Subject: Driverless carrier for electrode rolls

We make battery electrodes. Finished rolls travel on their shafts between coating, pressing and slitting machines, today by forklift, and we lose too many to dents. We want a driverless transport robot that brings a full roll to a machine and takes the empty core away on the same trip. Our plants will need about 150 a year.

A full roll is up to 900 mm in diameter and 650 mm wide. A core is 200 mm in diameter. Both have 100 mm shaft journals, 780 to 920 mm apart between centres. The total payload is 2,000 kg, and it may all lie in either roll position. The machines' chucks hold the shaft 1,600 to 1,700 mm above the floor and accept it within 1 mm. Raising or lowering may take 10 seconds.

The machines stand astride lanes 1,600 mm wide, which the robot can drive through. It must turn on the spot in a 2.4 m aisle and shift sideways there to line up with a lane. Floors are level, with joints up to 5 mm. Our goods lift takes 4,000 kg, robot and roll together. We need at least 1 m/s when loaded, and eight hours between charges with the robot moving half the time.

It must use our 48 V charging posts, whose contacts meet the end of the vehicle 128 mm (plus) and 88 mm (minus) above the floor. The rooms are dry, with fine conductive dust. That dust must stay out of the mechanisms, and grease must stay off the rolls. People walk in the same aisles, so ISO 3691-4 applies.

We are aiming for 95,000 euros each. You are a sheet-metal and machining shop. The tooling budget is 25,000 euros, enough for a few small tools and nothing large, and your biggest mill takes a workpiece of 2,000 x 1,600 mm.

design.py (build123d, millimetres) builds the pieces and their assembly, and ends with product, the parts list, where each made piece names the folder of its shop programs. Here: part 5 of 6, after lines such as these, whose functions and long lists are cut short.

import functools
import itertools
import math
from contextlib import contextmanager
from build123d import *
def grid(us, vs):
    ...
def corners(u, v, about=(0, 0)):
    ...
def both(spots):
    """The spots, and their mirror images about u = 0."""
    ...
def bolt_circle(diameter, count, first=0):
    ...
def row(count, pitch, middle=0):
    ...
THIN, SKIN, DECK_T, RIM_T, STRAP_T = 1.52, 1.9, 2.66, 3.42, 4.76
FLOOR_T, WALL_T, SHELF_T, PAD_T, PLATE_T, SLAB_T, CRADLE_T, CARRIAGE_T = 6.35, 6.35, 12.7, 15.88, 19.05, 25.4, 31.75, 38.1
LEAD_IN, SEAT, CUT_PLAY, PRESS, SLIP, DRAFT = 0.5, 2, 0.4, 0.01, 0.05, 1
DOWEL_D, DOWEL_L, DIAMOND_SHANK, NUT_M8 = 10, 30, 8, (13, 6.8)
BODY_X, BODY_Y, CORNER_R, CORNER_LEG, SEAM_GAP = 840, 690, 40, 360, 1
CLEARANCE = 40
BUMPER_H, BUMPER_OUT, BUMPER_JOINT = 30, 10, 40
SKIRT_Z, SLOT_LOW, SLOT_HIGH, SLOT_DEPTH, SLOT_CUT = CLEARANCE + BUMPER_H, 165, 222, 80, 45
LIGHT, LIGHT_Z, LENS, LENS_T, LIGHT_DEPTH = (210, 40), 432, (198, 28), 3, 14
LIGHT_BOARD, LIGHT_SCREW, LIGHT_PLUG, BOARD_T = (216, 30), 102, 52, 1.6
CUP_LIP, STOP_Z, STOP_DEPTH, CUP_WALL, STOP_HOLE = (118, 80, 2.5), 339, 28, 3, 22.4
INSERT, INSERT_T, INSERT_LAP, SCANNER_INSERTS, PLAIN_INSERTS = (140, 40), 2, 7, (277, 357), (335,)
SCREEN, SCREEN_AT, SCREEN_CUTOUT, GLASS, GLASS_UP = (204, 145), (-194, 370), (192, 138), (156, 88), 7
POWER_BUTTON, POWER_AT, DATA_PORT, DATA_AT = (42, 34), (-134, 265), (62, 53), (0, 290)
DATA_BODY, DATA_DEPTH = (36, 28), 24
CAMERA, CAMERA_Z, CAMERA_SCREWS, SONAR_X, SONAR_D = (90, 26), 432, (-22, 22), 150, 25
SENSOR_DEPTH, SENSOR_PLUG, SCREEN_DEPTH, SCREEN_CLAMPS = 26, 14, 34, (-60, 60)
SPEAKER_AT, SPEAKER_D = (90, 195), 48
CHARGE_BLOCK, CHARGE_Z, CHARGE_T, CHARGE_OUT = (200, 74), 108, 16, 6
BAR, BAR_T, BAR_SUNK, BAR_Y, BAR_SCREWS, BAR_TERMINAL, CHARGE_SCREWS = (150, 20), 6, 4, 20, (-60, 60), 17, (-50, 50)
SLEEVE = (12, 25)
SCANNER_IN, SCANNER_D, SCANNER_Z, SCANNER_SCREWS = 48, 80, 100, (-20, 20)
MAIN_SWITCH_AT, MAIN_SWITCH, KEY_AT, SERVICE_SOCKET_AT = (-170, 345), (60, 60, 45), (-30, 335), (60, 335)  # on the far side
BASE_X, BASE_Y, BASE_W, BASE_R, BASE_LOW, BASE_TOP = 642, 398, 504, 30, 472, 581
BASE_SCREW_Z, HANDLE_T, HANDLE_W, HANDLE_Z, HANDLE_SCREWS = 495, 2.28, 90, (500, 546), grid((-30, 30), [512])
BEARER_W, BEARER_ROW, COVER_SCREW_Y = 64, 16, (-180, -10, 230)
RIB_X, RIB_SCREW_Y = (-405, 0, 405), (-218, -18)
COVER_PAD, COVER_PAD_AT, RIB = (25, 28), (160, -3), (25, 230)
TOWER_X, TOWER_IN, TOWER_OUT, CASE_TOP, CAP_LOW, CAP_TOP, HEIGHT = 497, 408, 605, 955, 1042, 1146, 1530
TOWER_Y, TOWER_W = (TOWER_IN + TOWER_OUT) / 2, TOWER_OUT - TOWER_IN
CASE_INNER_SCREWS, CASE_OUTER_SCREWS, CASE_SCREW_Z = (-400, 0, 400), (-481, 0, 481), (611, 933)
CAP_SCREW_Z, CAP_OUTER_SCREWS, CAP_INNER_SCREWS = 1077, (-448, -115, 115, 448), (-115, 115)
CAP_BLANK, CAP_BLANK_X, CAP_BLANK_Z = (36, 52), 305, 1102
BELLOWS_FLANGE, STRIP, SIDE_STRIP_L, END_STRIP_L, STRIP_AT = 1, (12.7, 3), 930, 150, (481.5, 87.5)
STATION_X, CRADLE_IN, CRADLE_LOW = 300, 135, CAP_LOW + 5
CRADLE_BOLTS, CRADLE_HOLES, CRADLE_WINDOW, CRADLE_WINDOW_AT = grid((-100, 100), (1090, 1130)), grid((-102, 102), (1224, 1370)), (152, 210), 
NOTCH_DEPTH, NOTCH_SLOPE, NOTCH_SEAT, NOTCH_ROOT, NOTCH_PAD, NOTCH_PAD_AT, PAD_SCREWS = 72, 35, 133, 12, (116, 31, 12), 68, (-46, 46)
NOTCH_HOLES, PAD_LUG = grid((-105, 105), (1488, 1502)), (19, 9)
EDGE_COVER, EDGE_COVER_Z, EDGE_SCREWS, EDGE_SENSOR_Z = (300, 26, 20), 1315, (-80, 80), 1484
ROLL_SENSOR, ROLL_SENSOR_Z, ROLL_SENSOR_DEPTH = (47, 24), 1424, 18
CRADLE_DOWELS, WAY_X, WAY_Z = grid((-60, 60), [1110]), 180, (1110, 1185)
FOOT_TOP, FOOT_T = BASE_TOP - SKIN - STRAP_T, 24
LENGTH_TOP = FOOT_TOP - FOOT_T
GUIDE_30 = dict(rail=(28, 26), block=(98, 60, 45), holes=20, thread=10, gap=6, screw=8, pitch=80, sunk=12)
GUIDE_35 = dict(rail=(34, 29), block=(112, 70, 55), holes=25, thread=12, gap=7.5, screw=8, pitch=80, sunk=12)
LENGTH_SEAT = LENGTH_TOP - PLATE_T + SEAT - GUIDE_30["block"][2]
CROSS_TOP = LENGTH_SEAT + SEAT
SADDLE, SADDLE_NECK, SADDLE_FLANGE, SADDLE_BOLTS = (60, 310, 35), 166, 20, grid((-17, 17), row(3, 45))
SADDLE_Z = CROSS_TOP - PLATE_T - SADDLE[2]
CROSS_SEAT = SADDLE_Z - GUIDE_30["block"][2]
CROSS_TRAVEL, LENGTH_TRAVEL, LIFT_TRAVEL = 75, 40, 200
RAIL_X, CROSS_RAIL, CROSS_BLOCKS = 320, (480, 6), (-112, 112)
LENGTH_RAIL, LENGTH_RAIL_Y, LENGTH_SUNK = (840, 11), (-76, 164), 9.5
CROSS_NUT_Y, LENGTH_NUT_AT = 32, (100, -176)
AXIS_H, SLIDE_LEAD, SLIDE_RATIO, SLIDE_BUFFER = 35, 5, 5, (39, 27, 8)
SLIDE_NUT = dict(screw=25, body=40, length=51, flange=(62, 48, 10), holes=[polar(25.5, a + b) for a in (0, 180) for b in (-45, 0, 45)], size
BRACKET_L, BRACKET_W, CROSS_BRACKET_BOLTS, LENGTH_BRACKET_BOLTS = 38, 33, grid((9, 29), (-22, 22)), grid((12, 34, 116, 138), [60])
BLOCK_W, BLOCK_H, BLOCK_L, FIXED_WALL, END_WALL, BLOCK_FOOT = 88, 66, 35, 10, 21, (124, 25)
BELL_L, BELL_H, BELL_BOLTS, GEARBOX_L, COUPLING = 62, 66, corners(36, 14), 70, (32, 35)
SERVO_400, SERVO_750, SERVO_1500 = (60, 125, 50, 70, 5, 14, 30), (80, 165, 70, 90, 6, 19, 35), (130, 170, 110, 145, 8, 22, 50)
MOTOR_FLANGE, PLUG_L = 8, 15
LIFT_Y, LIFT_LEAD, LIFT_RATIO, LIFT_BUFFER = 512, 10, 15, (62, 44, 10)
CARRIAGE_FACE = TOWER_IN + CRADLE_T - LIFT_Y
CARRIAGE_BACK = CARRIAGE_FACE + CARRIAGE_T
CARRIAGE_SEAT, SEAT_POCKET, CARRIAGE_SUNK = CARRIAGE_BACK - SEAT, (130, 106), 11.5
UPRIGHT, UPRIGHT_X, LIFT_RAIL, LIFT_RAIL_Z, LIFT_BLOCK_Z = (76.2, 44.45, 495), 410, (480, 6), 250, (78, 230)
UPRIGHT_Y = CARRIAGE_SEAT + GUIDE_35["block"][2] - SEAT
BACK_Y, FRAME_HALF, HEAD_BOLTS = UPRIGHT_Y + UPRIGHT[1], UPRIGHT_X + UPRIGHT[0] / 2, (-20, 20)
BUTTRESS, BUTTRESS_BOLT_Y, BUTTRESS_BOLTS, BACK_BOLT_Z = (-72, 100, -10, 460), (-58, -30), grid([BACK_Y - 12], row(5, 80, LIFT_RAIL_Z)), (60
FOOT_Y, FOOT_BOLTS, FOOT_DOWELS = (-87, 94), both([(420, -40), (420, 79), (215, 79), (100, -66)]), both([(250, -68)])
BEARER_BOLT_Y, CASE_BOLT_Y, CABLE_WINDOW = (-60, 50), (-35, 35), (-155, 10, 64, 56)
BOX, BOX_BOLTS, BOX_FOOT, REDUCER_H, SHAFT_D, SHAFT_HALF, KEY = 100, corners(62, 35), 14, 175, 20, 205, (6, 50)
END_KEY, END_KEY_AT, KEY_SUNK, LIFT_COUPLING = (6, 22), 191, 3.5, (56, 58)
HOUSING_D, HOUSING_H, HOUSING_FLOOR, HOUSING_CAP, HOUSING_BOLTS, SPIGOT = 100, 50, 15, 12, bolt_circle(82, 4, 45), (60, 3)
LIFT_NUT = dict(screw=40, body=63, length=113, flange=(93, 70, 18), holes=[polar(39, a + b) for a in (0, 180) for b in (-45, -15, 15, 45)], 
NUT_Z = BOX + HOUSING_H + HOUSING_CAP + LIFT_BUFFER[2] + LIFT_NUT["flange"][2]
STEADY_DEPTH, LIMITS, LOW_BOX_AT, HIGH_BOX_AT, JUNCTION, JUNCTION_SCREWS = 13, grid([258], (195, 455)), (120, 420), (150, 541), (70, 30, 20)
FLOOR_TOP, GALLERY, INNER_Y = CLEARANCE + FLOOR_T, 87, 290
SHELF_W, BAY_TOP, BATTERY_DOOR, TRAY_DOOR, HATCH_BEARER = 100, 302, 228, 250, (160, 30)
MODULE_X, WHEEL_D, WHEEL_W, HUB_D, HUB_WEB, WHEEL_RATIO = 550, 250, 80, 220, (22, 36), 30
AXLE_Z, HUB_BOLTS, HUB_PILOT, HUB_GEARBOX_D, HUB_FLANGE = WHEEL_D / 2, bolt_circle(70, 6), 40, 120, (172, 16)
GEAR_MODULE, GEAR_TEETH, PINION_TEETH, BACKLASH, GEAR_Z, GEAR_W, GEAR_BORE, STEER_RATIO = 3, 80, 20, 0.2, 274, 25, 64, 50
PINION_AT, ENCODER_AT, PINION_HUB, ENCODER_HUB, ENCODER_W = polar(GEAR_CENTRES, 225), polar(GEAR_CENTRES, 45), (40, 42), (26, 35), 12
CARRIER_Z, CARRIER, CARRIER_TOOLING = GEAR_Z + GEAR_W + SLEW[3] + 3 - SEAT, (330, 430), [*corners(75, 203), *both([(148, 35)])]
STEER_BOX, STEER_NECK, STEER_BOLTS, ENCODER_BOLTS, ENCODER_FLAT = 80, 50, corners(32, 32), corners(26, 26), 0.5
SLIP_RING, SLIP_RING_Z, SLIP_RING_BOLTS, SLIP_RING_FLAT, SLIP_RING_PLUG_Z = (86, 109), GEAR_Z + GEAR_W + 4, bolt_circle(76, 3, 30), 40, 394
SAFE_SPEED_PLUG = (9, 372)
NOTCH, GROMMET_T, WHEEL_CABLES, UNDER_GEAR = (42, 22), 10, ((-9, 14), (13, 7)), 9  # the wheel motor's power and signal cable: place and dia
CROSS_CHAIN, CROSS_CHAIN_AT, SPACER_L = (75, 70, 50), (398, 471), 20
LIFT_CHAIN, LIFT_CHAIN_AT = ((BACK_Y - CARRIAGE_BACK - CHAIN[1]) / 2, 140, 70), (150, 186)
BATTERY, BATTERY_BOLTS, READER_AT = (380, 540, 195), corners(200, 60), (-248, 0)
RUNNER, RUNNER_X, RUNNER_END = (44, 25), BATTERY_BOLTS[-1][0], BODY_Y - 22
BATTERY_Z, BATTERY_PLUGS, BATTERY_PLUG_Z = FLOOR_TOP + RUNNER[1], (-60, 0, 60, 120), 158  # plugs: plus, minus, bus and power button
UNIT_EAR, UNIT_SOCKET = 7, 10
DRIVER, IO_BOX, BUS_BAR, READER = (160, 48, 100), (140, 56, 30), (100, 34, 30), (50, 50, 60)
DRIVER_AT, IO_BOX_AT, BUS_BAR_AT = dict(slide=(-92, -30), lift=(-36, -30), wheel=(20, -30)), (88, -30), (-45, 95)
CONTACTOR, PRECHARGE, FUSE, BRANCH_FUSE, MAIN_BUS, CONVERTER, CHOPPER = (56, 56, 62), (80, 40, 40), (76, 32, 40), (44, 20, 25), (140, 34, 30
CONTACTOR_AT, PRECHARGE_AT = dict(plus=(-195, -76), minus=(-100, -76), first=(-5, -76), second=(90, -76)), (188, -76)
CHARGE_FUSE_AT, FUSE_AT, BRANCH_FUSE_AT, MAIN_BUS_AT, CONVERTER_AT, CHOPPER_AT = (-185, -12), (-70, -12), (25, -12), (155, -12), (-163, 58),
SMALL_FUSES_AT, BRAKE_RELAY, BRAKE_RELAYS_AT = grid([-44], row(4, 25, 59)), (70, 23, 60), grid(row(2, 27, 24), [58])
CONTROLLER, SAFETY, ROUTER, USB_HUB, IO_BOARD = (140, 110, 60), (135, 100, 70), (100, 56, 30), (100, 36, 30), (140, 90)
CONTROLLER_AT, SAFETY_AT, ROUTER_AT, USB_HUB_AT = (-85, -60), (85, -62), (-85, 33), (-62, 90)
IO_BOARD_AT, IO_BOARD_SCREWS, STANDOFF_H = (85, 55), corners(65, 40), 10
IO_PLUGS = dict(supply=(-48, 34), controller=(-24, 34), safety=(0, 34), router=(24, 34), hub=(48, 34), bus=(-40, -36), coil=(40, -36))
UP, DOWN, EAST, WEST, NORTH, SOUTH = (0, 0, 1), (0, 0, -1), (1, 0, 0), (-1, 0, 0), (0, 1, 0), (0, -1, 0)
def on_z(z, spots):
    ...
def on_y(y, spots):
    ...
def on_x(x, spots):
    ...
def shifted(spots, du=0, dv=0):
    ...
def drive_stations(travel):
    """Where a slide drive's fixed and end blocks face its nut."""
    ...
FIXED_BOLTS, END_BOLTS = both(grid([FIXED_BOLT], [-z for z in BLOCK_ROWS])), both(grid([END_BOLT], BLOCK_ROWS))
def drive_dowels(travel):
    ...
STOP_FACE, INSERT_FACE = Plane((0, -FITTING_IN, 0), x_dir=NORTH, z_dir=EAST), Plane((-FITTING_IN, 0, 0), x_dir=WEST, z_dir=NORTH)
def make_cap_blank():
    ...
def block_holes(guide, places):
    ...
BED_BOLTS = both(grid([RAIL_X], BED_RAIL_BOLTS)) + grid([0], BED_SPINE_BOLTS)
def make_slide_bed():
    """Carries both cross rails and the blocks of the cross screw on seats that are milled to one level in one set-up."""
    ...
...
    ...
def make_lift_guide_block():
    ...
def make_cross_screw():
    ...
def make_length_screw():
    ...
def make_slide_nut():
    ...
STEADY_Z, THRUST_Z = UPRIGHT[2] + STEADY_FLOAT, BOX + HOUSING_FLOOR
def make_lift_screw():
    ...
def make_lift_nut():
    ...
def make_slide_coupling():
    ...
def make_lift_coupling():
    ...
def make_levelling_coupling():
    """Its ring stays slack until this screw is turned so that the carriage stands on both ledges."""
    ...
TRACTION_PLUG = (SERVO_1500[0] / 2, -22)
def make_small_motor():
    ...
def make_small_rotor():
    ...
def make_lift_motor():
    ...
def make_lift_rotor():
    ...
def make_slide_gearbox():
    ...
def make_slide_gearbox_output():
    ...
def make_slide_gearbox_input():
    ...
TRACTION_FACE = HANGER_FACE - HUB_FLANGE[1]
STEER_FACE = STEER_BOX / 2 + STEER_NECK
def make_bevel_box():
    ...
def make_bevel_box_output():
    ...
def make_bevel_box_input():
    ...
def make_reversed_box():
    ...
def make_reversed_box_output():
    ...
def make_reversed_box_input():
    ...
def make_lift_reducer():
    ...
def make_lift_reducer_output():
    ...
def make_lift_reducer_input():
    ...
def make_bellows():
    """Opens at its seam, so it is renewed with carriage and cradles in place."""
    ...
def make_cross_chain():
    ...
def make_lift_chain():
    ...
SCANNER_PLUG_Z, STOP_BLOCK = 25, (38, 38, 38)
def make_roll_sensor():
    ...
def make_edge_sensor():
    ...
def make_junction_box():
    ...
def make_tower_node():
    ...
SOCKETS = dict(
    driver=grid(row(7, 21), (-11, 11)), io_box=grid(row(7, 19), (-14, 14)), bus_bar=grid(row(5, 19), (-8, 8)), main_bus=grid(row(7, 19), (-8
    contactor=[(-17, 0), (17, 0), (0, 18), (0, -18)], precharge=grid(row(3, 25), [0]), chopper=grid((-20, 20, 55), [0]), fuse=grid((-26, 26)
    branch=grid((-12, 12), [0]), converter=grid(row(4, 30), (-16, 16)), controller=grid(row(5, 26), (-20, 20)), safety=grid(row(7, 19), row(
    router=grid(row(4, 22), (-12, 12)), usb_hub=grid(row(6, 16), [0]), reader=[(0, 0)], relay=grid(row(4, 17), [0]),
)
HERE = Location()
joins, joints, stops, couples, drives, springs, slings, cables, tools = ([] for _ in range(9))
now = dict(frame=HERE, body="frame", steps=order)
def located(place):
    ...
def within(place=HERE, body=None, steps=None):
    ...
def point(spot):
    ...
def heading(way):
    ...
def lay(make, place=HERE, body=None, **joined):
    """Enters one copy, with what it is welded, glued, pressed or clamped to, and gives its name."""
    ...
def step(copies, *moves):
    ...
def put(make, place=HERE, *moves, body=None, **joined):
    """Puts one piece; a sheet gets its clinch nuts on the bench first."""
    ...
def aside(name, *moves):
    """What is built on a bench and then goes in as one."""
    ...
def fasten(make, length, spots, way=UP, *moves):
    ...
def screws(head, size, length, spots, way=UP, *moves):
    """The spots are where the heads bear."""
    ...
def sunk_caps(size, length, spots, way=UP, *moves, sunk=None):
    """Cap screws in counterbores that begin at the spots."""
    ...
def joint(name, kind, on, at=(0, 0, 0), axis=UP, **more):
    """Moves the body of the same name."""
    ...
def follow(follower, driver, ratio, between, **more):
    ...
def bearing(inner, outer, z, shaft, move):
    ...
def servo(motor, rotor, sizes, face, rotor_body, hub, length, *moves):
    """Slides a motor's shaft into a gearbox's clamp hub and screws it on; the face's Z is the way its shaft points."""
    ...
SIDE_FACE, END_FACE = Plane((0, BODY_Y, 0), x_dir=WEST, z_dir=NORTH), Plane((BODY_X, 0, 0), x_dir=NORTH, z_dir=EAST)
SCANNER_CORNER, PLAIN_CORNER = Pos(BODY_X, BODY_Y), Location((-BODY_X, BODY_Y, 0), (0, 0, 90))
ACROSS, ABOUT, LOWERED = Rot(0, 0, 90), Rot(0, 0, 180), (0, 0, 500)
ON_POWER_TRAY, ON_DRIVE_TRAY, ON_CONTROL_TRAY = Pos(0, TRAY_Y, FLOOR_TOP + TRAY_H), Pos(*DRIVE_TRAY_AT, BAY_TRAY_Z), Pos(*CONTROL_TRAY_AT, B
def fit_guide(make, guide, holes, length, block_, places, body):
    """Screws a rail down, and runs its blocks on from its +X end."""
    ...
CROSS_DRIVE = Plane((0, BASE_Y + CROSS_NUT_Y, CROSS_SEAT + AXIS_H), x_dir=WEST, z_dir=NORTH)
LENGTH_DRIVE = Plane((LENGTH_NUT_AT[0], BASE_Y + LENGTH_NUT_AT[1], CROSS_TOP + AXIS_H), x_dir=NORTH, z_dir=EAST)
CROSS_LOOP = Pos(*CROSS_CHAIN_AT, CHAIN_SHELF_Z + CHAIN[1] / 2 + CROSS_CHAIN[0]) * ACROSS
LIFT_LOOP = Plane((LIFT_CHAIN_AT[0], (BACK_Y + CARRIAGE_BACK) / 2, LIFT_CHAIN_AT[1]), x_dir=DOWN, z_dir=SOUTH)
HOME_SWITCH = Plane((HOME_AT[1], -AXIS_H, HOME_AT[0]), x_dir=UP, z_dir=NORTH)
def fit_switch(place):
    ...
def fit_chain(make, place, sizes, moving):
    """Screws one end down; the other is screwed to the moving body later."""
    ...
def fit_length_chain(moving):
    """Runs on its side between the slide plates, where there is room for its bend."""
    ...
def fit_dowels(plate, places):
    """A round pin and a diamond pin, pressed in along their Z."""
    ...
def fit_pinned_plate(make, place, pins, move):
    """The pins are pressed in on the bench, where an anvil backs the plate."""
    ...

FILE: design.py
def fit_slide_drive(slide, place, travel, ball_screw, bracket):
    (fixed, end), shaft, rotor_ = drive_stations(travel), f"{slide} screw", f"{slide} rotor"
    bell, buffer_l = fixed - BLOCK_L, SLIDE_BUFFER[2]
    with within(place):
        for name, kind, more in ((slide, "slide", {"range": [-travel, travel]}), (shaft, "hinge", {}), (rotor_, "hinge", {})):
            joint(name, kind, now["body"], **more)
        fit_switch(HOME_SWITCH)
        with aside("slide drive", (0, 150, 0)):
            spindle, nut = step([lay(ball_screw, body=shaft), lay(make_slide_nut, body=slide)])
            with within(body=slide):
                put(bracket, HERE, (0, 0, end + 30))
                screws("cap", 6, 20, on_z(-SLIDE_NUT["flange"][2], SLIDE_NUT["holes"]), DOWN)
            with aside("fixed block", (0, 0, -80)):
                low = put(make_slide_buffer, Pos(0, 0, fixed), (0, 0, 20), glue=put(make_fixed_block, Pos(0, 0, fixed)))
            for k in (1, 2):
                bearing(make_slide_bearing_inner, make_slide_bearing_outer, fixed - FIXED_WALL - 14 * k, (shaft, spindle), (0, 0, -60))
            put(make_slide_lock_nut, Pos(0, 0, fixed - FIXED_WALL - 28), (0, 0, -35), body=shaft)
            coupling_ = put(make_slide_coupling, Pos(0, 0, bell - 30), (0, 0, -30), body=shaft, clamp=spindle)
            with within(Pos(0, 0, bell)):
                with aside("slide gearbox", (0, 0, -BELL_L - 5)):
                    put(make_coupling_bell)
                    face = Pos(0, 0, -BELL_L)
                    _, out, hub = step([lay(make_slide_gearbox, face), lay(make_slide_gearbox_output, face, shaft, clamp=coupling_), lay(make_slide_gearbox_input, face, rotor_)], (0, 0, -40))
                    sunk_caps(5, 65, on_z(0, bolt_circle(SERVO_400[3], 4, 45)))
                sunk_caps(5, 65, on_z(-BELL_L, BELL_BOLTS), DOWN)
                motor = servo(make_small_motor, make_small_rotor, SERVO_400, Pos(0, 0, -BELL_L - GEARBOX_L), rotor_, hub, 16)
            with aside("end block", (0, 0, 40)):
                housing = put(make_end_block, Pos(0, 0, end))
                high = put(make_slide_buffer, Pos(0, 0, end - buffer_l), (0, 0, -20), glue=housing)
            bearing(make_end_bearing_inner, make_end_bearing_outer, end + END_WALL, (shaft, spindle), (0, 0, 25))
        screws("cap", 8, 40, on_y(BLOCK_FOOT[1] - AXIS_H, shifted(FIXED_BOLTS, 0, fixed)), NORTH)
        sunk_caps(8, 70, on_y(BLOCK_H - AXIS_H, shifted(END_BOLTS, 0, end)), NORTH)
    stops.extend({"joint": slide, "at": way * travel, "between": [nut, buffer]} for way, buffer in ((-1, low), (1, high)))
    follow(shaft, slide, -360 / SLIDE_LEAD, (spindle, nut), unit=True)
    follow(rotor_, shaft, SLIDE_RATIO, (hub, out), unit=True)
    drives.append({"joint": slide, "by": motor, "rated": 6000, "peak": 12000, "speed": 30, "brake": True})


def fit_cross_slide(side):
    """What lies under the deck."""
    cross = f"{side} cross slide"
    with within(Pos(0, BASE_Y)):
        pins = [Pos(-across, along + CROSS_NUT_Y, CROSS_SEAT - DOWEL_L / 2) for along, across in drive_dowels(CROSS_TRAVEL)]
        fit_pinned_plate(make_slide_bed, Pos(0, 0, CROSS_SEAT + SEAT), pins, (0, 0, 120))
        sunk_caps(10, 20, on_z(CROSS_SEAT, BED_BOLTS))
    for x in (-RAIL_X, RAIL_X):
        with within(Pos(x, BASE_Y, CROSS_SEAT) * ACROSS):
            fit_guide(make_cross_rail, GUIDE_30, CROSS_RAIL, 30, make_slide_guide_block, CROSS_BLOCKS, cross)
        with within(Pos(x, BASE_Y, SADDLE_Z) * ACROSS, cross):
            put(make_saddle, HERE, (0, 0, 50))
            sunk_caps(8, 20, on_z(SADDLE_FLANGE, block_holes(GUIDE_30, grid(CROSS_BLOCKS, [0]))))
    fit_slide_drive(cross, CROSS_DRIVE, CROSS_TRAVEL, make_cross_screw, make_cross_nut_bracket)
    fit_chain(make_cross_chain, CROSS_LOOP, CROSS_CHAIN, cross)


def fit_length_slide(side):
    cross, length = f"{side} cross slide", f"{side} length slide"
    with within(body=cross):
        with within(Pos(0, BASE_Y, CROSS_TOP)):
            step([lay(make_spacer, Pos(*at, -PLATE_T - SPACER_L)) for at in CROSS_CHAIN_BOLTS], (0, 0, 50))
            pins = [Pos(*at, -DOWEL_L / 2) * ACROSS for at in shifted(drive_dowels(LENGTH_TRAVEL), *LENGTH_NUT_AT)]
            fit_pinned_plate(make_cross_plate, HERE, pins, (0, 0, 50))
            sunk_caps(10, 25, on_z(0, CROSS_PLATE_BOLTS))
            sunk_caps(8, 25, on_z(0, CROSS_NUT_BOLTS))
            sunk_caps(5, 40, on_z(0, CROSS_CHAIN_BOLTS))
        for y in LENGTH_RAIL_Y:
            with within(Pos(0, BASE_Y + y, LENGTH_SEAT)):
                fit_guide(make_length_rail, GUIDE_30, LENGTH_RAIL, 25, make_slide_guide_block, (-RAIL_X, RAIL_X), length)
        fit_slide_drive(length, LENGTH_DRIVE, LENGTH_TRAVEL, make_length_screw, make_length_nut_bracket)
        fit_length_chain(length)
    with within(Pos(0, BASE_Y, LENGTH_TOP), length):
        pins = [Pos(x, y + LIFT_Y - BASE_Y, -DOWEL_L / 2) for x, y in FOOT_DOWELS]
        plate = fit_pinned_plate(make_length_plate, HERE, pins, (0, 0, 50))
        sunk_caps(8, 16, on_z(0, block_holes(GUIDE_30, LENGTH_BLOCKS)), sunk=LENGTH_SUNK)
        sunk_caps(10, 30, on_z(0, shifted(LENGTH_BRACKET_BOLTS, *LENGTH_NUT_AT)))
        sunk_caps(5, 20, on_z(0, MOVING_EAR_BOLTS))
        step([lay(make_cover_pad, Pos(*at), glue=plate) for at in both([COVER_PAD_AT])], (0, 0, 20))


# ---------------------------------------------------------------- Assembly of the towers

TOWER = Pos(0, LIFT_Y, FOOT_TOP)
LOW_BOX, HIGH_BOX = Plane((LOW_BOX_AT[0], BACK_Y, LOW_BOX_AT[1]), x_dir=EAST, z_dir=SOUTH), Plane((HIGH_BOX_AT[0], CARRIAGE_BACK, HIGH_BOX_AT[1]), x_dir=WEST, z_dir=NORTH)
CRADLES = dict(far=(make_far_front_cradle, make_far_rear_cradle), near=(make_near_rear_cradle, make_near_front_cradle))


def fit_sensor_box(make, place, move):
    with within(place):
        put(make, HERE, move)
        screws("cap", 4, 25, on_z(JUNCTION[2], grid(JUNCTION_SCREWS, [0])))


def build_lift_screw(lift, shaft, way, coupling_):
    """One screw on its bevel box, which goes on to the cross shaft's coupling.
    The boxes face each other, so one is of the reversed kind: both right-hand screws then turn the same way.
    Gives the upper buffer, which is threaded on ahead of the steady bearing and glued under the head plate later."""
    case, wheel, pinion_ = (make_bevel_box, make_bevel_box_output, make_bevel_box_input) if way > 0 else (make_reversed_box, make_reversed_box_output, make_reversed_box_input)
    name, turn, cap = f"{lift} screw {(way + 3) // 2}", Rot(0, 0, 90 - 90 * way), BOX + HOUSING_H
    with within(Pos(way * STATION_X, 0)):
        joint(name, "hinge", now["body"])
        with aside("lift screw", (way * 50, 0, 0)):
            spindle, nut = step([lay(make_lift_screw, turn, name), lay(make_lift_nut, Pos(0, 0, NUT_Z), lift)])
            with within(Pos(0, 0, NUT_Z), lift):
                put(make_nut_block, HERE, (0, 0, 350))
                screws("cap", 8, 30, on_z(-LIFT_NUT["flange"][2], LIFT_NUT["holes"]), DOWN)
            top_buffer = put(make_lift_buffer, Pos(0, 0, UPRIGHT[2] - LIFT_BUFFER[2]), (0, 0, 35))
            bearing(make_steady_bearing_inner, make_steady_bearing_outer, STEADY_Z, (name, spindle), (0, 0, 25))
            with aside("thrust cap", (0, 0, -120)):
                buffer = put(make_lift_buffer, Pos(0, 0, cap + HOUSING_CAP), (0, 0, 20), glue=put(make_thrust_cap, Pos(0, 0, cap)))
            for k in (1, 0):
                bearing(make_thrust_bearing_inner, make_thrust_bearing_outer, THRUST_Z + 16 * k, (name, spindle), (0, 0, -90))
            put(make_lift_lock_nut, Pos(0, 0, THRUST_Z), (0, 0, -60), body=name)
            put(make_thrust_housing, Pos(0, 0, BOX), (0, 0, -90))
            _, out, stub = step([lay(case, turn), lay(wheel, turn, name), lay(pinion_, turn, shaft, clamp=coupling_)], (0, 0, -40))
            fasten(screw("cap", 6, 70), 160, on_z(BOX - 10, HOUSING_BOLTS), DOWN)
    follow(name, lift, -360 / LIFT_LEAD, (spindle, nut), unit=True)
    if way > 0:
        follow(shaft, name, 1, (stub, out), unit=True)
        stops.append({"joint": lift, "at": 0, "between": [nut, buffer]})
        stops.append({"joint": lift, "at": LIFT_TRAVEL, "between": [nut, top_buffer]})
    return top_buffer


def fit_lift(side):
    lift, base = f"{side} lift", now["body"]
    shaft, rotor_, stations = f"{lift} shaft", f"{lift} rotor", (-STATION_X, STATION_X)
    along, key_z = Plane((0, 0, BOX / 2), x_dir=NORTH, z_dir=EAST), BOX / 2 + SHAFT_D / 2 - KEY_SUNK
    joint(lift, "slide", base, (0, 0, NUT_Z), range=[0, LIFT_TRAVEL])
    joint(shaft, "hinge", base, along.origin, EAST)
    joint(rotor_, "hinge", base)
    with aside("tower frame", (0, 0, 50)):
        put(make_tower_foot)
        step([lay(make_upright, Pos(x, UPRIGHT_Y)) for x in (-UPRIGHT_X, UPRIGHT_X)], (0, 0, 50))
        sunk_caps(12, 30, on_z(-FOOT_T, HEAD_PLATE_BOLTS), DOWN)
        for way in (-1, 1):
            put(make_buttress, Pos(way * (FRAME_HALF + PAD_T / 2), 0), (way * 80, 0, 0))
            screws("cap", 10, 90, on_x(way * (FRAME_HALF - UPRIGHT[0]), BUTTRESS_BOLTS), (-way, 0, 0))
        sunk_caps(10, 30, on_z(-FOOT_T, BUTTRESS_FOOT_BOLTS), DOWN)
        put(make_back_plate, Pos(0, BACK_Y), (0, 60, 0))
        screws("sunk", 6, 16, on_y(BACK_Y + WALL_T, BACK_BOLTS), NORTH)
        for x, z in LIMITS:
            fit_switch(Plane((x, BACK_Y, z), x_dir=EAST, z_dir=SOUTH))
        fit_sensor_box(make_tower_node, LOW_BOX, (0, 0, 160))
    sunk_caps(12, 25, on_z(0, FOOT_BOLTS))
    for x in (-UPRIGHT_X, UPRIGHT_X):
        with within(Plane((x, UPRIGHT_Y + SEAT, LIFT_RAIL_Z), x_dir=UP, z_dir=SOUTH)):
            fit_guide(make_lift_rail, GUIDE_35, LIFT_RAIL, 30, make_lift_guide_block, [z - LIFT_RAIL_Z for z in LIFT_BLOCK_Z], lift)
    with aside("lift drive", (0, -10, 0), (0, 0, 520)):
        with within(body=shaft):
            bar = put(make_cross_shaft, along)
            put(make_shaft_key, Pos(0, 0, key_z), (0, 0, 20))
        _, out, hub = step([lay(make_lift_reducer), lay(make_lift_reducer_output, body=shaft), lay(make_lift_reducer_input, body=rotor_)], (300, 0, 0))
        motor = servo(make_lift_motor, make_lift_rotor, SERVO_750, Plane((0, 0, REDUCER_H), x_dir=EAST, z_dir=DOWN), rotor_, hub, 16)
        put(make_coupling_key, Pos(END_KEY_AT, 0, key_z), (0, 0, 20), body=shaft)
        buffers = []
        for way, make in ((-1, make_levelling_coupling), (1, make_lift_coupling)):
            coupling_ = put(make, along.offset(way * (SHAFT_HALF + 2.5)), (way * 40, 0, 0), body=shaft, clamp=bar)
            buffers.append(build_lift_screw(lift, shaft, way, coupling_))
    screws("cap", 8, 30, on_z(BOX_FOOT, [spot for x in (0, *stations) for spot in shifted(BOX_BOLTS, x)]))
    fit_chain(make_lift_chain, LIFT_LOOP, LIFT_CHAIN, lift)
    put(make_head_plate, Pos(0, 0, UPRIGHT[2]), (0, 0, 50), glue=buffers)
    screws("cap", 12, 40, on_z(UPRIGHT[2] + SLAB_T, HEAD_PLATE_BOLTS))
    follow(rotor_, shaft, LIFT_RATIO, (hub, out), unit=True)
    drives.append({"joint": lift, "by": motor, "rated": 17000, "peak": 40000, "speed": 30, "brake": True})


def fit_case_frame(lift):
    for way in (-1, 1):
        with within(Pos(way * TOWER_X, BASE_Y, BASE_TOP)):
            put(make_cover_bearer, HERE, (way * 400, 0, 0))
            screws("sunk", 6, 16, on_z(-SKIN, grid([0], [LIFT_Y - BASE_Y + y for y in BEARER_BOLT_Y])))
    with within(Pos(0, TOWER_Y)):
        with aside("case frame", (0, 0, 550)):
            lower = put(make_lower_case_ring, Pos(0, 0, CASE_LOW))
            ends = [put(make_case_end, turn * Pos(TOWER_X, 0, CASE_LOW), (0, 0, 50), weld=lower) for turn in (HERE, ABOUT)]
            put(make_upper_case_ring, Pos(0, 0, CASE_TOP) * Rot(180, 0, 0), (0, 0, 50), weld=ends)
        screws("button", 4, 6, on_z(CASE_LOW + SKIN, CASE_BOLTS))
        with aside("bellows", (0, 0, 160)):
            bellows, inset = put(make_bellows, Pos(0, 0, CASE_TOP)), BELLOWS_FLANGE + STRIP[1] / 2
            for (z, body), turn in grid(((CASE_TOP + inset, None), (CAP_LOW - inset, lift)), (HERE, ABOUT)):
                with within(turn, body):
                    put(make_side_clamp_strip, Pos(0, STRIP_AT[1], z), (0, -30, 0), (0, 0, 100))
                    put(make_end_clamp_strip, Pos(STRIP_AT[0], 0, z) * ACROSS, (-30, 0, 0), (0, 0, 100))
            with within(body=lift):
                put(make_cap_ring, Pos(0, 0, CAP_LOW), (0, 0, 80))
                screws("button", 4, 6, on_z(CAP_LOW + SKIN, BELLOWS_SCREWS))
        for way in (-1, 1):
            screws("button", 4, 6, on_z(CASE_TOP - SKIN, [(x, y) for x, y in BELLOWS_SCREWS if way * y > 0]), DOWN, (0, 0, -50), (0, way * 200, 0), (0, 0, 800))
    slings.append([bellows, now["body"], lift])


def fit_cradle(make, hand):
    slope, middle, edge = math.radians(NOTCH_SLOPE), CRADLE_T / 2, hand * (TOWER_X - STATION_X)
    with within(Pos(hand * STATION_X, TOWER_IN)):
        with aside("cradle", (0, -60, 0)):
            put(make, Pos(0, 0, CRADLE_LOW))
            pads = []
            for side in (-1, 1):
                x, z = flank(side, NOTCH_PAD_AT)
                with within(Plane((x, middle, z), x_dir=(math.cos(slope), 0, side * math.sin(slope)), z_dir=(-side * math.sin(slope), 0, math.cos(slope)))):
                    pads.append(put(make_notch_pad, HERE, (0, 0, 20)))
                    sunk_caps(5, 12, on_z(PAD_LUG[1], grid(PAD_SCREWS, [0])))
            put(make_roll_sensor, Plane((0, 0, ROLL_SENSOR_Z), x_dir=EAST, z_dir=SOUTH), (0, -30, 0))
            sunk_caps(4, 16, [(0, CRADLE_T, ROLL_SENSOR_Z)], NORTH)
            with within(Plane((edge, middle, 0), x_dir=UP, z_dir=(hand, 0, 0))):
                step([lay(make_edge_sensor, Pos(EDGE_SENSOR_Z, 0)), lay(make_edge_cover, Pos(EDGE_COVER_Z, 0))], (0, 0, 20))
                screws("button", 3, 8, [(EDGE_SENSOR_Z, 0, 3)])
                sunk_caps(4, 25, on_z(EDGE_COVER[2], shifted(grid(EDGE_SCREWS, [0]), EDGE_COVER_Z)))
        sunk_caps(12, 40, on_y(0, CRADLE_BOLTS), SOUTH)
    return pads


def fit_carriage(side):
    with within(TOWER):
        with aside("carriage", (0, -SEAT - 1, 0), (0, 0, 500)):
            plate = put(make_lift_carriage, Pos(0, CARRIAGE_FACE))
            for x in (-STATION_X, STATION_X):
                fit_dowels(plate, [Plane(spot, x_dir=EAST, z_dir=SOUTH) for spot in on_y(CARRIAGE_FACE + DOWEL_L / 2, shifted(CRADLE_DOWELS, x, -FOOT_TOP))])
            fit_sensor_box(make_junction_box, HIGH_BOX, (0, 0, 30))
        between_towers = (0, -200, 0), (0, 0, 800)
        sunk_caps(8, 35, on_y(CARRIAGE_FACE, CARRIAGE_BLOCK_BOLTS), SOUTH, *between_towers, sunk=CARRIAGE_SUNK)
        screws("cap", 12, 55, on_y(CARRIAGE_FACE, CARRIAGE_NUT_BOLTS), SOUTH, *between_towers)
        screws("cap", 5, 45, on_y(CARRIAGE_FACE, CARRIAGE_CHAIN_BOLTS), SOUTH, *between_towers)
    pads = [fit_cradle(make, hand) for make, hand in zip(CRADLES[side], (-1, 1))]
    with aside("cap", (0, 0, 500)):
        cap = put(make_tower_cap, Pos(0, TOWER_Y, CAP_TOP))
        step([lay(make_cap_blank, Plane((x, TOWER_OUT, CAP_BLANK_Z), x_dir=WEST, z_dir=NORTH), glue=cap) for x in (-CAP_BLANK_X, CAP_BLANK_X)], (0, 20, 0))
    screws("button", 4, 6, on_y(TOWER_OUT, grid(CAP_OUTER_SCREWS, [CAP_SCREW_Z])), NORTH)
    screws("button", 4, 6, on_y(TOWER_IN, grid(CAP_INNER_SCREWS, [CAP_SCREW_Z])), SOUTH)
    for way in (-1, 1):
        screws("button", 4, 6, [(way * TOWER_X, TOWER_IN + CRADLE_T + SLAB_T / 2, CAP_SCREW_Z)], (way, 0, 0))
    loaded = side == "far"  # the roll lies in the rear station
    tools.append({"on": pads[loaded][0], "at": point(((2 * loaded - 1) * STATION_X, TOWER_IN + CRADLE_T / 2, HEIGHT - NOTCH_DEPTH)), "payload_kg": 1000})
    return pads[loaded]

def fit_covers():
    for turn, make, along in ((HERE, make_inner_case_side, CASE_INNER_SCREWS), (ABOUT, make_case_side, CASE_OUTER_SCREWS)):
        with within(Pos(0, TOWER_Y) * turn):
            put(make, Pos(0, -TOWER_W / 2, CASE_TOP), (0, -100, 0))
            screws("button", 4, 6, on_y(-TOWER_W / 2, grid(along, CASE_SCREW_Z)), SOUTH)
    with within(Pos(0, BASE_Y, BASE_TOP)):
        with aside("inner cover", (0, -30, 0), (0, 0, 1100)):
            put(make_inner_base_cover)
            step([lay(make_cover_rib, Pos(x, 0, -SKIN)) for x in RIB_X], (0, 0, -20))
            screws("button", 4, 6, on_z(0, grid(RIB_X, RIB_SCREW_Y)))
        put(make_outer_base_cover, HERE, (0, 120, 0))
        for way, top in ((-1, Pos(0, 0, -SKIN) * Rot(0, 180, 0)), (1, HERE)):
            with within(Pos(way * BASE_X, 0)), aside("hood", (way * 250, 0, 0)):
                turn = Rot(0, 0, 90 - 90 * way)
                put(make_hood_top, top, (0, 0, 20), weld=put(make_hood_wall, turn))
                with within(turn):
                    put(make_handle, Pos(0, 0, HANDLE_Z[0] - BASE_TOP), (30, 0, 0))
                    screws("button", 4, 8, on_x(HANDLE_T, shifted(HANDLE_SCREWS, 0, -BASE_TOP)), EAST)
        rows = [way * (TOWER_X + offset) for way in (-1, 1) for offset in (-BEARER_ROW, BEARER_ROW)]
        screws("button", 4, 6, on_z(0, grid(rows, COVER_SCREW_Y)))
        for way in (-1, 1):
            screws("button", 4, 6, on_y(way * BASE_W / 2, both([(TOWER_X - BEARER_ROW, BASE_SCREW_Z - BASE_TOP)])), (0, way, 0))


def fit_tower(side):
    """Gives the notch pads that carry the roll."""
    with within(body=f"{side} length slide"):
        with within(TOWER):
            fit_lift(side)
        fit_case_frame(f"{side} lift")
        with within(body=f"{side} lift"):
            pads = fit_carriage(side)
        fit_covers()
    return pads


# ---------------------------------------------------------------- Cables

BEND, BLACK, RED, GREY, ORANGE = 3.2, "black rubber", "red rubber", "grey rubber", "orange rubber"


def cable(d, *route, finish=GREY):
    """A route of corners (x, y, z) or (x, y, z, radius), with a body's name before those that this body carries."""
    body, spots = now["body"], []
    for item in route:
        if isinstance(item, str):
            body = item
        else:
            x, y, z, *radius = item
            spots.append((body, Vector(x, y, z), radius[0] if radius else BEND * d))
    ways = [(b[1] - a[1]).normalized() for a, b in zip(spots, spots[1:])]
    through = []
    for (body, spot, radius), before, after in zip(spots, [ways[0], *ways], [*ways, ways[-1]]):
        reach = radius * math.tan(math.radians(before.get_angle(after)) / 2)
        for at, way in ((spot - before * reach, before), (spot + after * reach, after)):
            if not through or math.dist(point(at), through[-1][1]) > 0.5:
                through.append([body, point(at), heading(way)])
    cables.append({"d": d, "finish": finish, "through": through})


def plugs(tray, kind, size, at, turn=0):
    """The tops of the plugs of a unit on a tray."""
    place = tray * Pos(*at, size[2] + UNIT_SOCKET) * Rot(0, 0, turn)
    return [tuple((place * Pos(*socket_)).position) for socket_ in SOCKETS[kind]]


def above(spot, z):
    return spot[0], spot[1], z


def opposite(spots):
    return [(-x, -y, z) for x, y, z in spots]


def jumper(d, start, end, z, finish=GREY):
    cable(d, start, above(start, z), above(end, z), end, finish=finish)


PLUS_PLUGS, MINUS_PLUGS, FIRST_PLUGS, SECOND_PLUGS = (plugs(ON_POWER_TRAY, "contactor", CONTACTOR, at) for at in CONTACTOR_AT.values())
FUSE_PLUGS, CHARGE_PLUGS = (plugs(ON_POWER_TRAY, "fuse", FUSE, at) for at in (FUSE_AT, CHARGE_FUSE_AT))
MAIN_PLUS, MAIN_MINUS = (plugs(ON_POWER_TRAY, "main_bus", MAIN_BUS, MAIN_BUS_AT)[k::2] for k in (0, 1))
PRECHARGE_PLUGS, BRANCH_PLUGS = plugs(ON_POWER_TRAY, "precharge", PRECHARGE, PRECHARGE_AT), plugs(ON_POWER_TRAY, "branch", BRANCH_FUSE, BRANCH_FUSE_AT)
CONVERTER_PLUGS, CHOPPER_PLUGS = plugs(ON_POWER_TRAY, "converter", CONVERTER, CONVERTER_AT), plugs(ON_POWER_TRAY, "chopper", CHOPPER, CHOPPER_AT)
FILL_IN_PLUGS, FILL_OUT_PLUGS, CHOPPER_FUSE_PLUGS, SERVICE_PLUGS = (plugs(ON_POWER_TRAY, "branch", BRANCH_FUSE, at) for at in SMALL_FUSES_AT)
WHEEL_RELAY_PLUGS, TOWER_RELAY_PLUGS = (plugs(ON_POWER_TRAY, "relay", BRAKE_RELAY, at, 90) for at in BRAKE_RELAYS_AT)  # coil, supply, near and far tray
BUS_PLUS, BUS_MINUS = (plugs(ON_DRIVE_TRAY, "bus_bar", BUS_BAR, BUS_BAR_AT)[k::2] for k in (0, 1))
SIGNAL_PLUGS = plugs(ON_DRIVE_TRAY, "io_box", IO_BOX, IO_BOX_AT, 90)
SLIDE_PLUGS, LIFT_PLUGS, WHEEL_PLUGS = (plugs(ON_DRIVE_TRAY, "driver", DRIVER, at, 90) for at in DRIVER_AT.values())
CAN, STO, LOGIC, BRAKE, SUPPLY = 4, 6, 8, 10, 12  # a driver's pairs of plugs, out and in, after the four for motors and encoders
CONTROLLER_PLUGS, SAFETY_PLUGS = plugs(ON_CONTROL_TRAY, "controller", CONTROLLER, CONTROLLER_AT), plugs(ON_CONTROL_TRAY, "safety", SAFETY, SAFETY_AT)
ROUTER_PLUGS, HUB_PLUGS = plugs(ON_CONTROL_TRAY, "router", ROUTER, ROUTER_AT), plugs(ON_CONTROL_TRAY, "usb_hub", USB_HUB, USB_HUB_AT)
BOARD_PLUGS = {name: tuple((ON_CONTROL_TRAY * Pos(*IO_BOARD_AT) * Pos(*at, STANDOFF_H - DECK_T + BOARD_T)).position) for name, at in IO_PLUGS.items()}
BATTERY_ENDS = [(x, -BATTERY[1] / 2 - PLUG_L, BATTERY_Z + BATTERY_PLUG_Z) for x in BATTERY_PLUGS]
UNDER_TUBE, OVER_BATTERY, DRIVE_RISER, CONTROL_RISER = 250, 288, 458, -380
LANES = grid(row(6, 6, 64), row(7, 6, 256))  # in the gallery behind the panels: depth and height
lanes = itertools.cycle(LANES)


def from_battery(k):
    """Its plugs lie behind the near panel; the leads go back over it."""
    x, y, z = BATTERY_ENDS[k]
    return [(x, y, z), (x, y - 45, z), (x, y - 45, OVER_BATTERY), (x, INNER_Y + 20, OVER_BATTERY)]


def to_drive_tray(y, z, plug):
    """Under the cross tube, and up beside the drive tray."""
    return [(DRIVE_RISER, y, UNDER_TUBE), (DRIVE_RISER, y, z), above(plug, z), plug]


def to_control_tray(y, z, plug):
    return [(CONTROL_RISER, y, UNDER_TUBE), (CONTROL_RISER, y, z), above(plug, z), plug]


def behind(face, *spots):
    """Spots (along, height, depth) behind a panel."""
    return [(*tuple((located(face) * Pos(u, 0, -depth)).position)[:2], z) for u, z, depth in spots]


def gallery(d, head, face, along, *tail):
    """Round the gallery in the next lane, as far as that place on a face; no lane crosses the battery's door.
    A None in head or tail stands for the lane's place."""
    depth, z = next(lanes)
    lane = (BODY_X - depth, BODY_Y - depth, z)
    filled = lambda spot: spot if isinstance(spot, str) else tuple(own if v is None else v for v, own in zip(spot, lane))
    head, tail = ([filled(spot) for spot in spots] for spots in (head, tail))
    foot, angle = behind(face, (along, z, depth))[0], lambda spot: math.atan2(spot[0], -spot[1]) % math.tau
    start, end = angle(head[-1]), angle(foot)
    bends = [spot for spot in on_z(z, corners(*lane[:2])) if min(start, end) < angle(spot) < max(start, end)]
    cable(d, *head, *sorted(bends, key=angle, reverse=end < start), foot, *tail)


def wire_power_tray():
    cable(9, *from_battery(0), above(FUSE_PLUGS[0], OVER_BATTERY), FUSE_PLUGS[0], finish=RED)
    cable(9, *from_battery(1), above(MAIN_MINUS[0], OVER_BATTERY), MAIN_MINUS[0], finish=BLACK)
    (u, z), level = MAIN_SWITCH_AT, OVER_BATTERY - 2
    for along, plug in ((u + 15, FUSE_PLUGS[1]), (u - 15, FIRST_PLUGS[0])):
        cable(9, *behind(SIDE_FACE, (along, z - MAIN_SWITCH[1] / 2, 55), (along, level, 55)), above(plug, level), plug, finish=RED)
    u, z = SERVICE_SOCKET_AT
    for along, plug, finish in ((u + 10, SERVICE_PLUGS[1], RED), (u - 10, MAIN_MINUS[1], BLACK)):
        cable(7, *behind(SIDE_FACE, (along, z, DATA_DEPTH), (along, z, 55), (along, level, 55)), above(plug, level), plug, finish=finish)
    for d, start, end, z in (
        (9, FIRST_PLUGS[1], SECOND_PLUGS[0], 170), (9, SECOND_PLUGS[1], MAIN_PLUS[3], 185),
        (9, MAIN_PLUS[2], CHOPPER_FUSE_PLUGS[0], 214), (7, CHOPPER_FUSE_PLUGS[1], CHOPPER_PLUGS[1], 176),
        (7, SECOND_PLUGS[0], FILL_IN_PLUGS[0], 198), (4, FILL_IN_PLUGS[1], PRECHARGE_PLUGS[0], 160),
        (4, PRECHARGE_PLUGS[2], FILL_OUT_PLUGS[1], 222), (7, FILL_OUT_PLUGS[0], MAIN_PLUS[4], 230),
        (9, FUSE_PLUGS[1], CHARGE_PLUGS[1], 185), (9, CHARGE_PLUGS[0], PLUS_PLUGS[0], 170), (9, FUSE_PLUGS[1], SERVICE_PLUGS[0], 160),
        (5, FIRST_PLUGS[0], BRANCH_PLUGS[1], 158), (5, BRANCH_PLUGS[0], CONVERTER_PLUGS[6], 150),
        (4, CONVERTER_PLUGS[4], WHEEL_RELAY_PLUGS[1], 152), (4, CONVERTER_PLUGS[5], TOWER_RELAY_PLUGS[1], 166),
    ):
        jumper(d, start, end, z, RED)
    for d, start, end, z in ((7, MAIN_MINUS[2], CHOPPER_PLUGS[0], 152), (9, MINUS_PLUGS[1], MAIN_MINUS[3], 205), (5, CONVERTER_PLUGS[7], MAIN_MINUS[4], 190)):
        jumper(d, start, end, z, BLACK)
    x, lane = -BODY_X - CHARGE_OUT + BAR_SUNK + SLEEVE[1] + 5.5, 12 - TRAY_DOOR
    for side, end, y, z, finish in ((1, PLUS_PLUGS[1], 564, 200, RED), (-1, MINUS_PLUGS[0], 540, 215, BLACK)):
        round_corner = [(x, 36 + side * BAR_TERMINAL), (x, 516), (-708, 622), (lane, 622), (lane, y)]
        cable(9, *on_z(CHARGE_Z + side * BAR_Y, round_corner), (lane, y, z), above(end, z), end, finish=finish)
    for d, (far, near), end, y, z, finish in (
        (9, MAIN_PLUS[:4:-1], BUS_PLUS[0], 524, 320, RED), (9, MAIN_MINUS[:4:-1], BUS_MINUS[0], 540, 320, BLACK), (5, CONVERTER_PLUGS[3:1:-1], SLIDE_PLUGS[LOGIC + 1], 500, 372, RED),
        (5, WHEEL_RELAY_PLUGS[:1:-1], WHEEL_PLUGS[BRAKE + 1], 512, 399, RED), (5, TOWER_RELAY_PLUGS[:1:-1], SLIDE_PLUGS[BRAKE + 1], 488, 386, RED),
    ):
        tail = to_drive_tray(y, z, end)
        cable(d, far, above(far, UNDER_TUBE), (TRAY_DOOR, y, UNDER_TUBE), *tail, finish=finish)
        cable(d, near, above(near, OVER_BATTERY), *opposite([(RUNNER_X, y, OVER_BATTERY), (RUNNER_X + 60, y, UNDER_TUBE), *tail]), finish=finish)


def wire_control_tray():
    for name, end, z in (("controller", CONTROLLER_PLUGS[9], 325), ("safety", SAFETY_PLUGS[7], 335), ("router", ROUTER_PLUGS[7], 295), ("hub", HUB_PLUGS[5], 300), ("bus", CONTROLLER_PLUGS[7], 330)):
        jumper(4, BOARD_PLUGS[name], end, z)
    for start, end, z in ((CONTROLLER_PLUGS[5], ROUTER_PLUGS[6], 328), (CONTROLLER_PLUGS[8], SAFETY_PLUGS[0], 338), (CONTROLLER_PLUGS[3], HUB_PLUGS[4], 334)):
        jumper(5, start, end, z)
    jumper(6, BOARD_PLUGS["supply"], CONVERTER_PLUGS[0], 272, RED)
    jumper(4, BOARD_PLUGS["coil"], PLUS_PLUGS[2], 266)
    ends = (CONVERTER_PLUGS[1], PLUS_PLUGS[3], MINUS_PLUGS[2], FIRST_PLUGS[2], SECOND_PLUGS[2], PRECHARGE_PLUGS[1], WHEEL_RELAY_PLUGS[0], TOWER_RELAY_PLUGS[0], CHOPPER_PLUGS[2])
    for end, y, plug in zip(ends, row(len(ends), -10, 400), reversed(SAFETY_PLUGS)):
        cable(4, end, above(end, UNDER_TUBE), *to_control_tray(y, 345, plug))
    cable(5, *from_battery(2), (-TRAY_DOOR + 40, 335, UNDER_TUBE), *to_control_tray(335, 352, CONTROLLER_PLUGS[6]))
    reader, lane = (*READER_AT, FLOOR_TOP + READER[2] + UNIT_SOCKET), 15 - BATTERY_DOOR
    cable(5, reader, above(reader, 160), (lane, 100, 160), (lane, 325, 160), (lane, 325, UNDER_TUBE), *to_control_tray(325, 358, ROUTER_PLUGS[4]))


def encoder_ways():
    """The lane in a drive module and the way on from it, to the slip ring's plug for the safe speed and to the steering encoder."""
    (u, level), (x, y, z) = SAFE_SPEED_PLUG, (MODULE_X + ENCODER_AT[0], ENCODER_AT[1] + 40, CARRIER_Z + PLATE_T + 31)
    speed = 58, (MODULE_X + 58, 130, level), (MODULE_X + u, 75, level), (MODULE_X + u, 32, level)
    return speed, (86, (MODULE_X + 86, y + 28, z), (x, y + 8, z), (x, y, z))


def wire_controls():
    """From the control tray, through the window of the side plate, to what is in the panels, on the drive trays and in the drive modules."""
    places = zip(row(30, 5, -545), itertools.cycle(row(9, 6, 388)))

    def lead(d, plug, *way):
        x, z = next(places)
        gallery(d, [plug, above(plug, z), (x, None, z), (x, None, None)], *way)

    safe, turns = iter(SAFETY_PLUGS[1:7] + SAFETY_PLUGS[8:19]), (HERE, ABOUT)
    for turn, corner in grid(turns, (PLAIN_CORNER, SCANNER_CORNER)):
        face = turn * corner * located(STOP_FACE)
        lead(5, next(safe), face, 0, *behind(face, (0, STOP_Z - STOP_BLOCK[1] / 2, LANES[0][0])))
    for k, turn in enumerate(turns):
        side, end, edge = turn * located(SIDE_FACE), turn * located(END_FACE), CLEARANCE + BUMPER_H / 2
        down = lambda u, z: behind(side, (u, None, 120), (u, z, 120))
        lead(4, next(safe), side, -243, *down(-243, 145), *behind(side, (-243, 145, 15), (-243, edge, 15), (0, edge, 15), (0, edge, SKIN)))
        for d, plug, u, z in ((6, next(safe), -236, SCANNER_Z + SCANNER_PLUG_Z + 3), (5, ROUTER_PLUGS[2 + k], -229, SCANNER_Z + SCANNER_PLUG_Z - 3)):
            lead(d, plug, side, u, *down(u, z), *behind(side, (u, z, SCANNER_IN), (SCANNER_IN + SCANNER_D / 2 - 8 - BODY_X, z, SCANNER_IN)))
        for plug, pair, u in ((next(safe), STO, -500), (CONTROLLER_PLUGS[2 * k], CAN, -490)):
            driver = tuple((turn * Pos(*SLIDE_PLUGS[pair + 1])).position)
            lead(5, plug, side, u, *behind(side, (u, 405, 64)), above(driver, 405), driver)
        for lane, *way in encoder_ways():
            x, (*_, z), placed = MODULE_X + lane, way[0], opposite if k else list
            over_tray = [(x, BODY_Y - 64, 410), (x, INNER_Y + 45, 410), (x, INNER_Y + 15, z), (x, INNER_Y - 30, z)]
            lead(5, next(safe), side, -x, *placed(over_tray), f"{('rear', 'front')[k]} suspension", *placed(way))
        for plug, face, u in ((HUB_PLUGS[k], side, -262), (HUB_PLUGS[2 + k], end, -75)):
            lead(5, plug, face, u, *behind(face, (u, CAMERA_Z, 50), *[(x, CAMERA_Z, SENSOR_PLUG) for x in (-75, 6 - CAMERA[0] / 2)]))
    lead(4, next(safe), SIDE_FACE, KEY_AT[0], *behind(SIDE_FACE, (*KEY_AT, 70), (*KEY_AT, SKIN + STOP_BLOCK[2])))
    lead(4, next(safe), SIDE_FACE, SERVICE_SOCKET_AT[0], *behind(SIDE_FACE, (*SERVICE_SOCKET_AT, 70), (*SERVICE_SOCKET_AT, DATA_DEPTH)))
    front, (u, z) = ABOUT * located(END_FACE), POWER_AT
    button = lambda z: [front, u - 130, *behind(front, (u - 55, z, 26), (u - STOP_BLOCK[0] / 2, z, 26))]
    lead(4, next(safe), *button(z + 7))
    gallery(4, [*from_battery(3), (BATTERY_PLUGS[3], 500, None), (BATTERY_PLUGS[3], None, None)], *button(z - 7))
    u, z = SCREEN_AT[0], SCREEN_AT[1] - SCREEN_CUTOUT[1] / 2 + 5
    lead(5, CONTROLLER_PLUGS[1], front, u - 70, *behind(front, (u, z - 30, 26), (u, z, 26)))
    lead(4, CONTROLLER_PLUGS[4], front, DATA_AT[0] - 70, *behind(front, (*DATA_AT, 60), (*DATA_AT, DATA_DEPTH)))
    for plug, corner, z in ((ROUTER_PLUGS[0], PLAIN_CORNER, PLAIN_INSERTS[-1]), (ROUTER_PLUGS[1], SCANNER_CORNER, SCANNER_INSERTS[-1])):
        face = corner * located(INSERT_FACE)
        lead(3, plug, face, 0, *behind(face, (0, z, 40), (0, z, 6)))


def wire_drive_tray():
    drivers = (SLIDE_PLUGS, LIFT_PLUGS, WHEEL_PLUGS)
    for k, (driver, d) in enumerate(zip(drivers, (7, 7, 9)), 1):
        jumper(d, BUS_PLUS[k], driver[SUPPLY + 1], 380, RED)
        jumper(d, BUS_MINUS[k], driver[SUPPLY], 392, BLACK)
    for pair in (CAN, STO, LOGIC):
        for first, second in zip(drivers, drivers[1:]):
            jumper(5, first[pair], second[pair + 1], 368)
    jumper(5, SLIDE_PLUGS[BRAKE], LIFT_PLUGS[BRAKE + 1], 368, RED)
    for pair, plug in ((CAN, SIGNAL_PLUGS[5]), (LOGIC, SIGNAL_PLUGS[9])):
        jumper(5, WHEEL_PLUGS[pair], plug, 368)
    out = lambda plug: [plug, above(plug, 312), (None, plug[1], 312), (None, plug[1], None)]
    faces = [corner * located(face) for corner, face in grid((ABOUT * PLAIN_CORNER, SCANNER_CORNER), (STOP_FACE, INSERT_FACE))]
    for plug, face in zip((SIGNAL_PLUGS[k] for k in (0, 2, 6, 8)), faces):
        gallery(4, out(plug), face, LIGHT_PLUG, *behind(face, (LIGHT_PLUG, LIGHT_Z, 44), (LIGHT_PLUG, LIGHT_Z, LIGHT_DEPTH + BOARD_T)))
    sonar = [(SONAR_X + 40, CAMERA_Z, 50), (SONAR_X + 40, CAMERA_Z, SENSOR_PLUG), (SONAR_X + SONAR_D / 2 - 6, CAMERA_Z, SENSOR_PLUG)]
    gallery(4, out(SIGNAL_PLUGS[4]), END_FACE, sonar[0][0], *behind(END_FACE, *sonar))
    gallery(4, out(SIGNAL_PLUGS[10]), SIDE_FACE, -268, *behind(SIDE_FACE, (-268, CAMERA_Z, 50), *sonar))
    (u, z), back = SPEAKER_AT, SLOT_DEPTH + SKIN + 22
    cable(4, *behind(SIDE_FACE, (u, z, back), (u, z, 135), (-240, z, 135), (-240, UNDER_TUBE, 135)), *to_drive_tray(BODY_Y - 135, 410, SIGNAL_PLUGS[11]))


def wire_drive_module(end):
    """The wheel motor's cables end in the slip ring, and nothing twists."""
    top, level, carrier, under = CARRIER_Z + PLATE_T, SLIP_RING_PLUG_Z, f"{end} suspension", GEAR_Z - UNDER_GEAR
    to_driver = lambda lane, z, plug: ["frame", (MODULE_X + lane, INNER_Y - 30, z), (MODULE_X + lane, INNER_Y + 8, z), above(plug, z), plug]
    for (x, d), lane, plug, finish in zip(WHEEL_CABLES, (70, -60), (WHEEL_PLUGS[1], WHEEL_PLUGS[3]), (ORANGE, GREY)):
        start = (MODULE_X + x, -TRACTION_FACE - TRACTION_PLUG[1], AXLE_Z + TRACTION_PLUG[0] + PLUG_L)
        cable(d, f"{end} steering", start, above(start, under), (start[0], -4, under, 3 * d), (start[0], -4, SLIP_RING_Z + 4), finish=finish)
        cable(d, carrier, (MODULE_X - x, 32, level), (MODULE_X - x, 75, level), (MODULE_X + lane, 140, level), *to_driver(lane, level, plug), finish=finish)
    x, y, z = MODULE_X + PINION_AT[0], PINION_AT[1] + STEER_FACE + SERVO_400[1] + PLUG_L, top + STEER_BOX / 2
    cable(8, carrier, (x, y, z), (x, y + 12, z), (MODULE_X - 76, y + 42, z), *to_driver(-76, z, WHEEL_PLUGS[0]), finish=ORANGE)
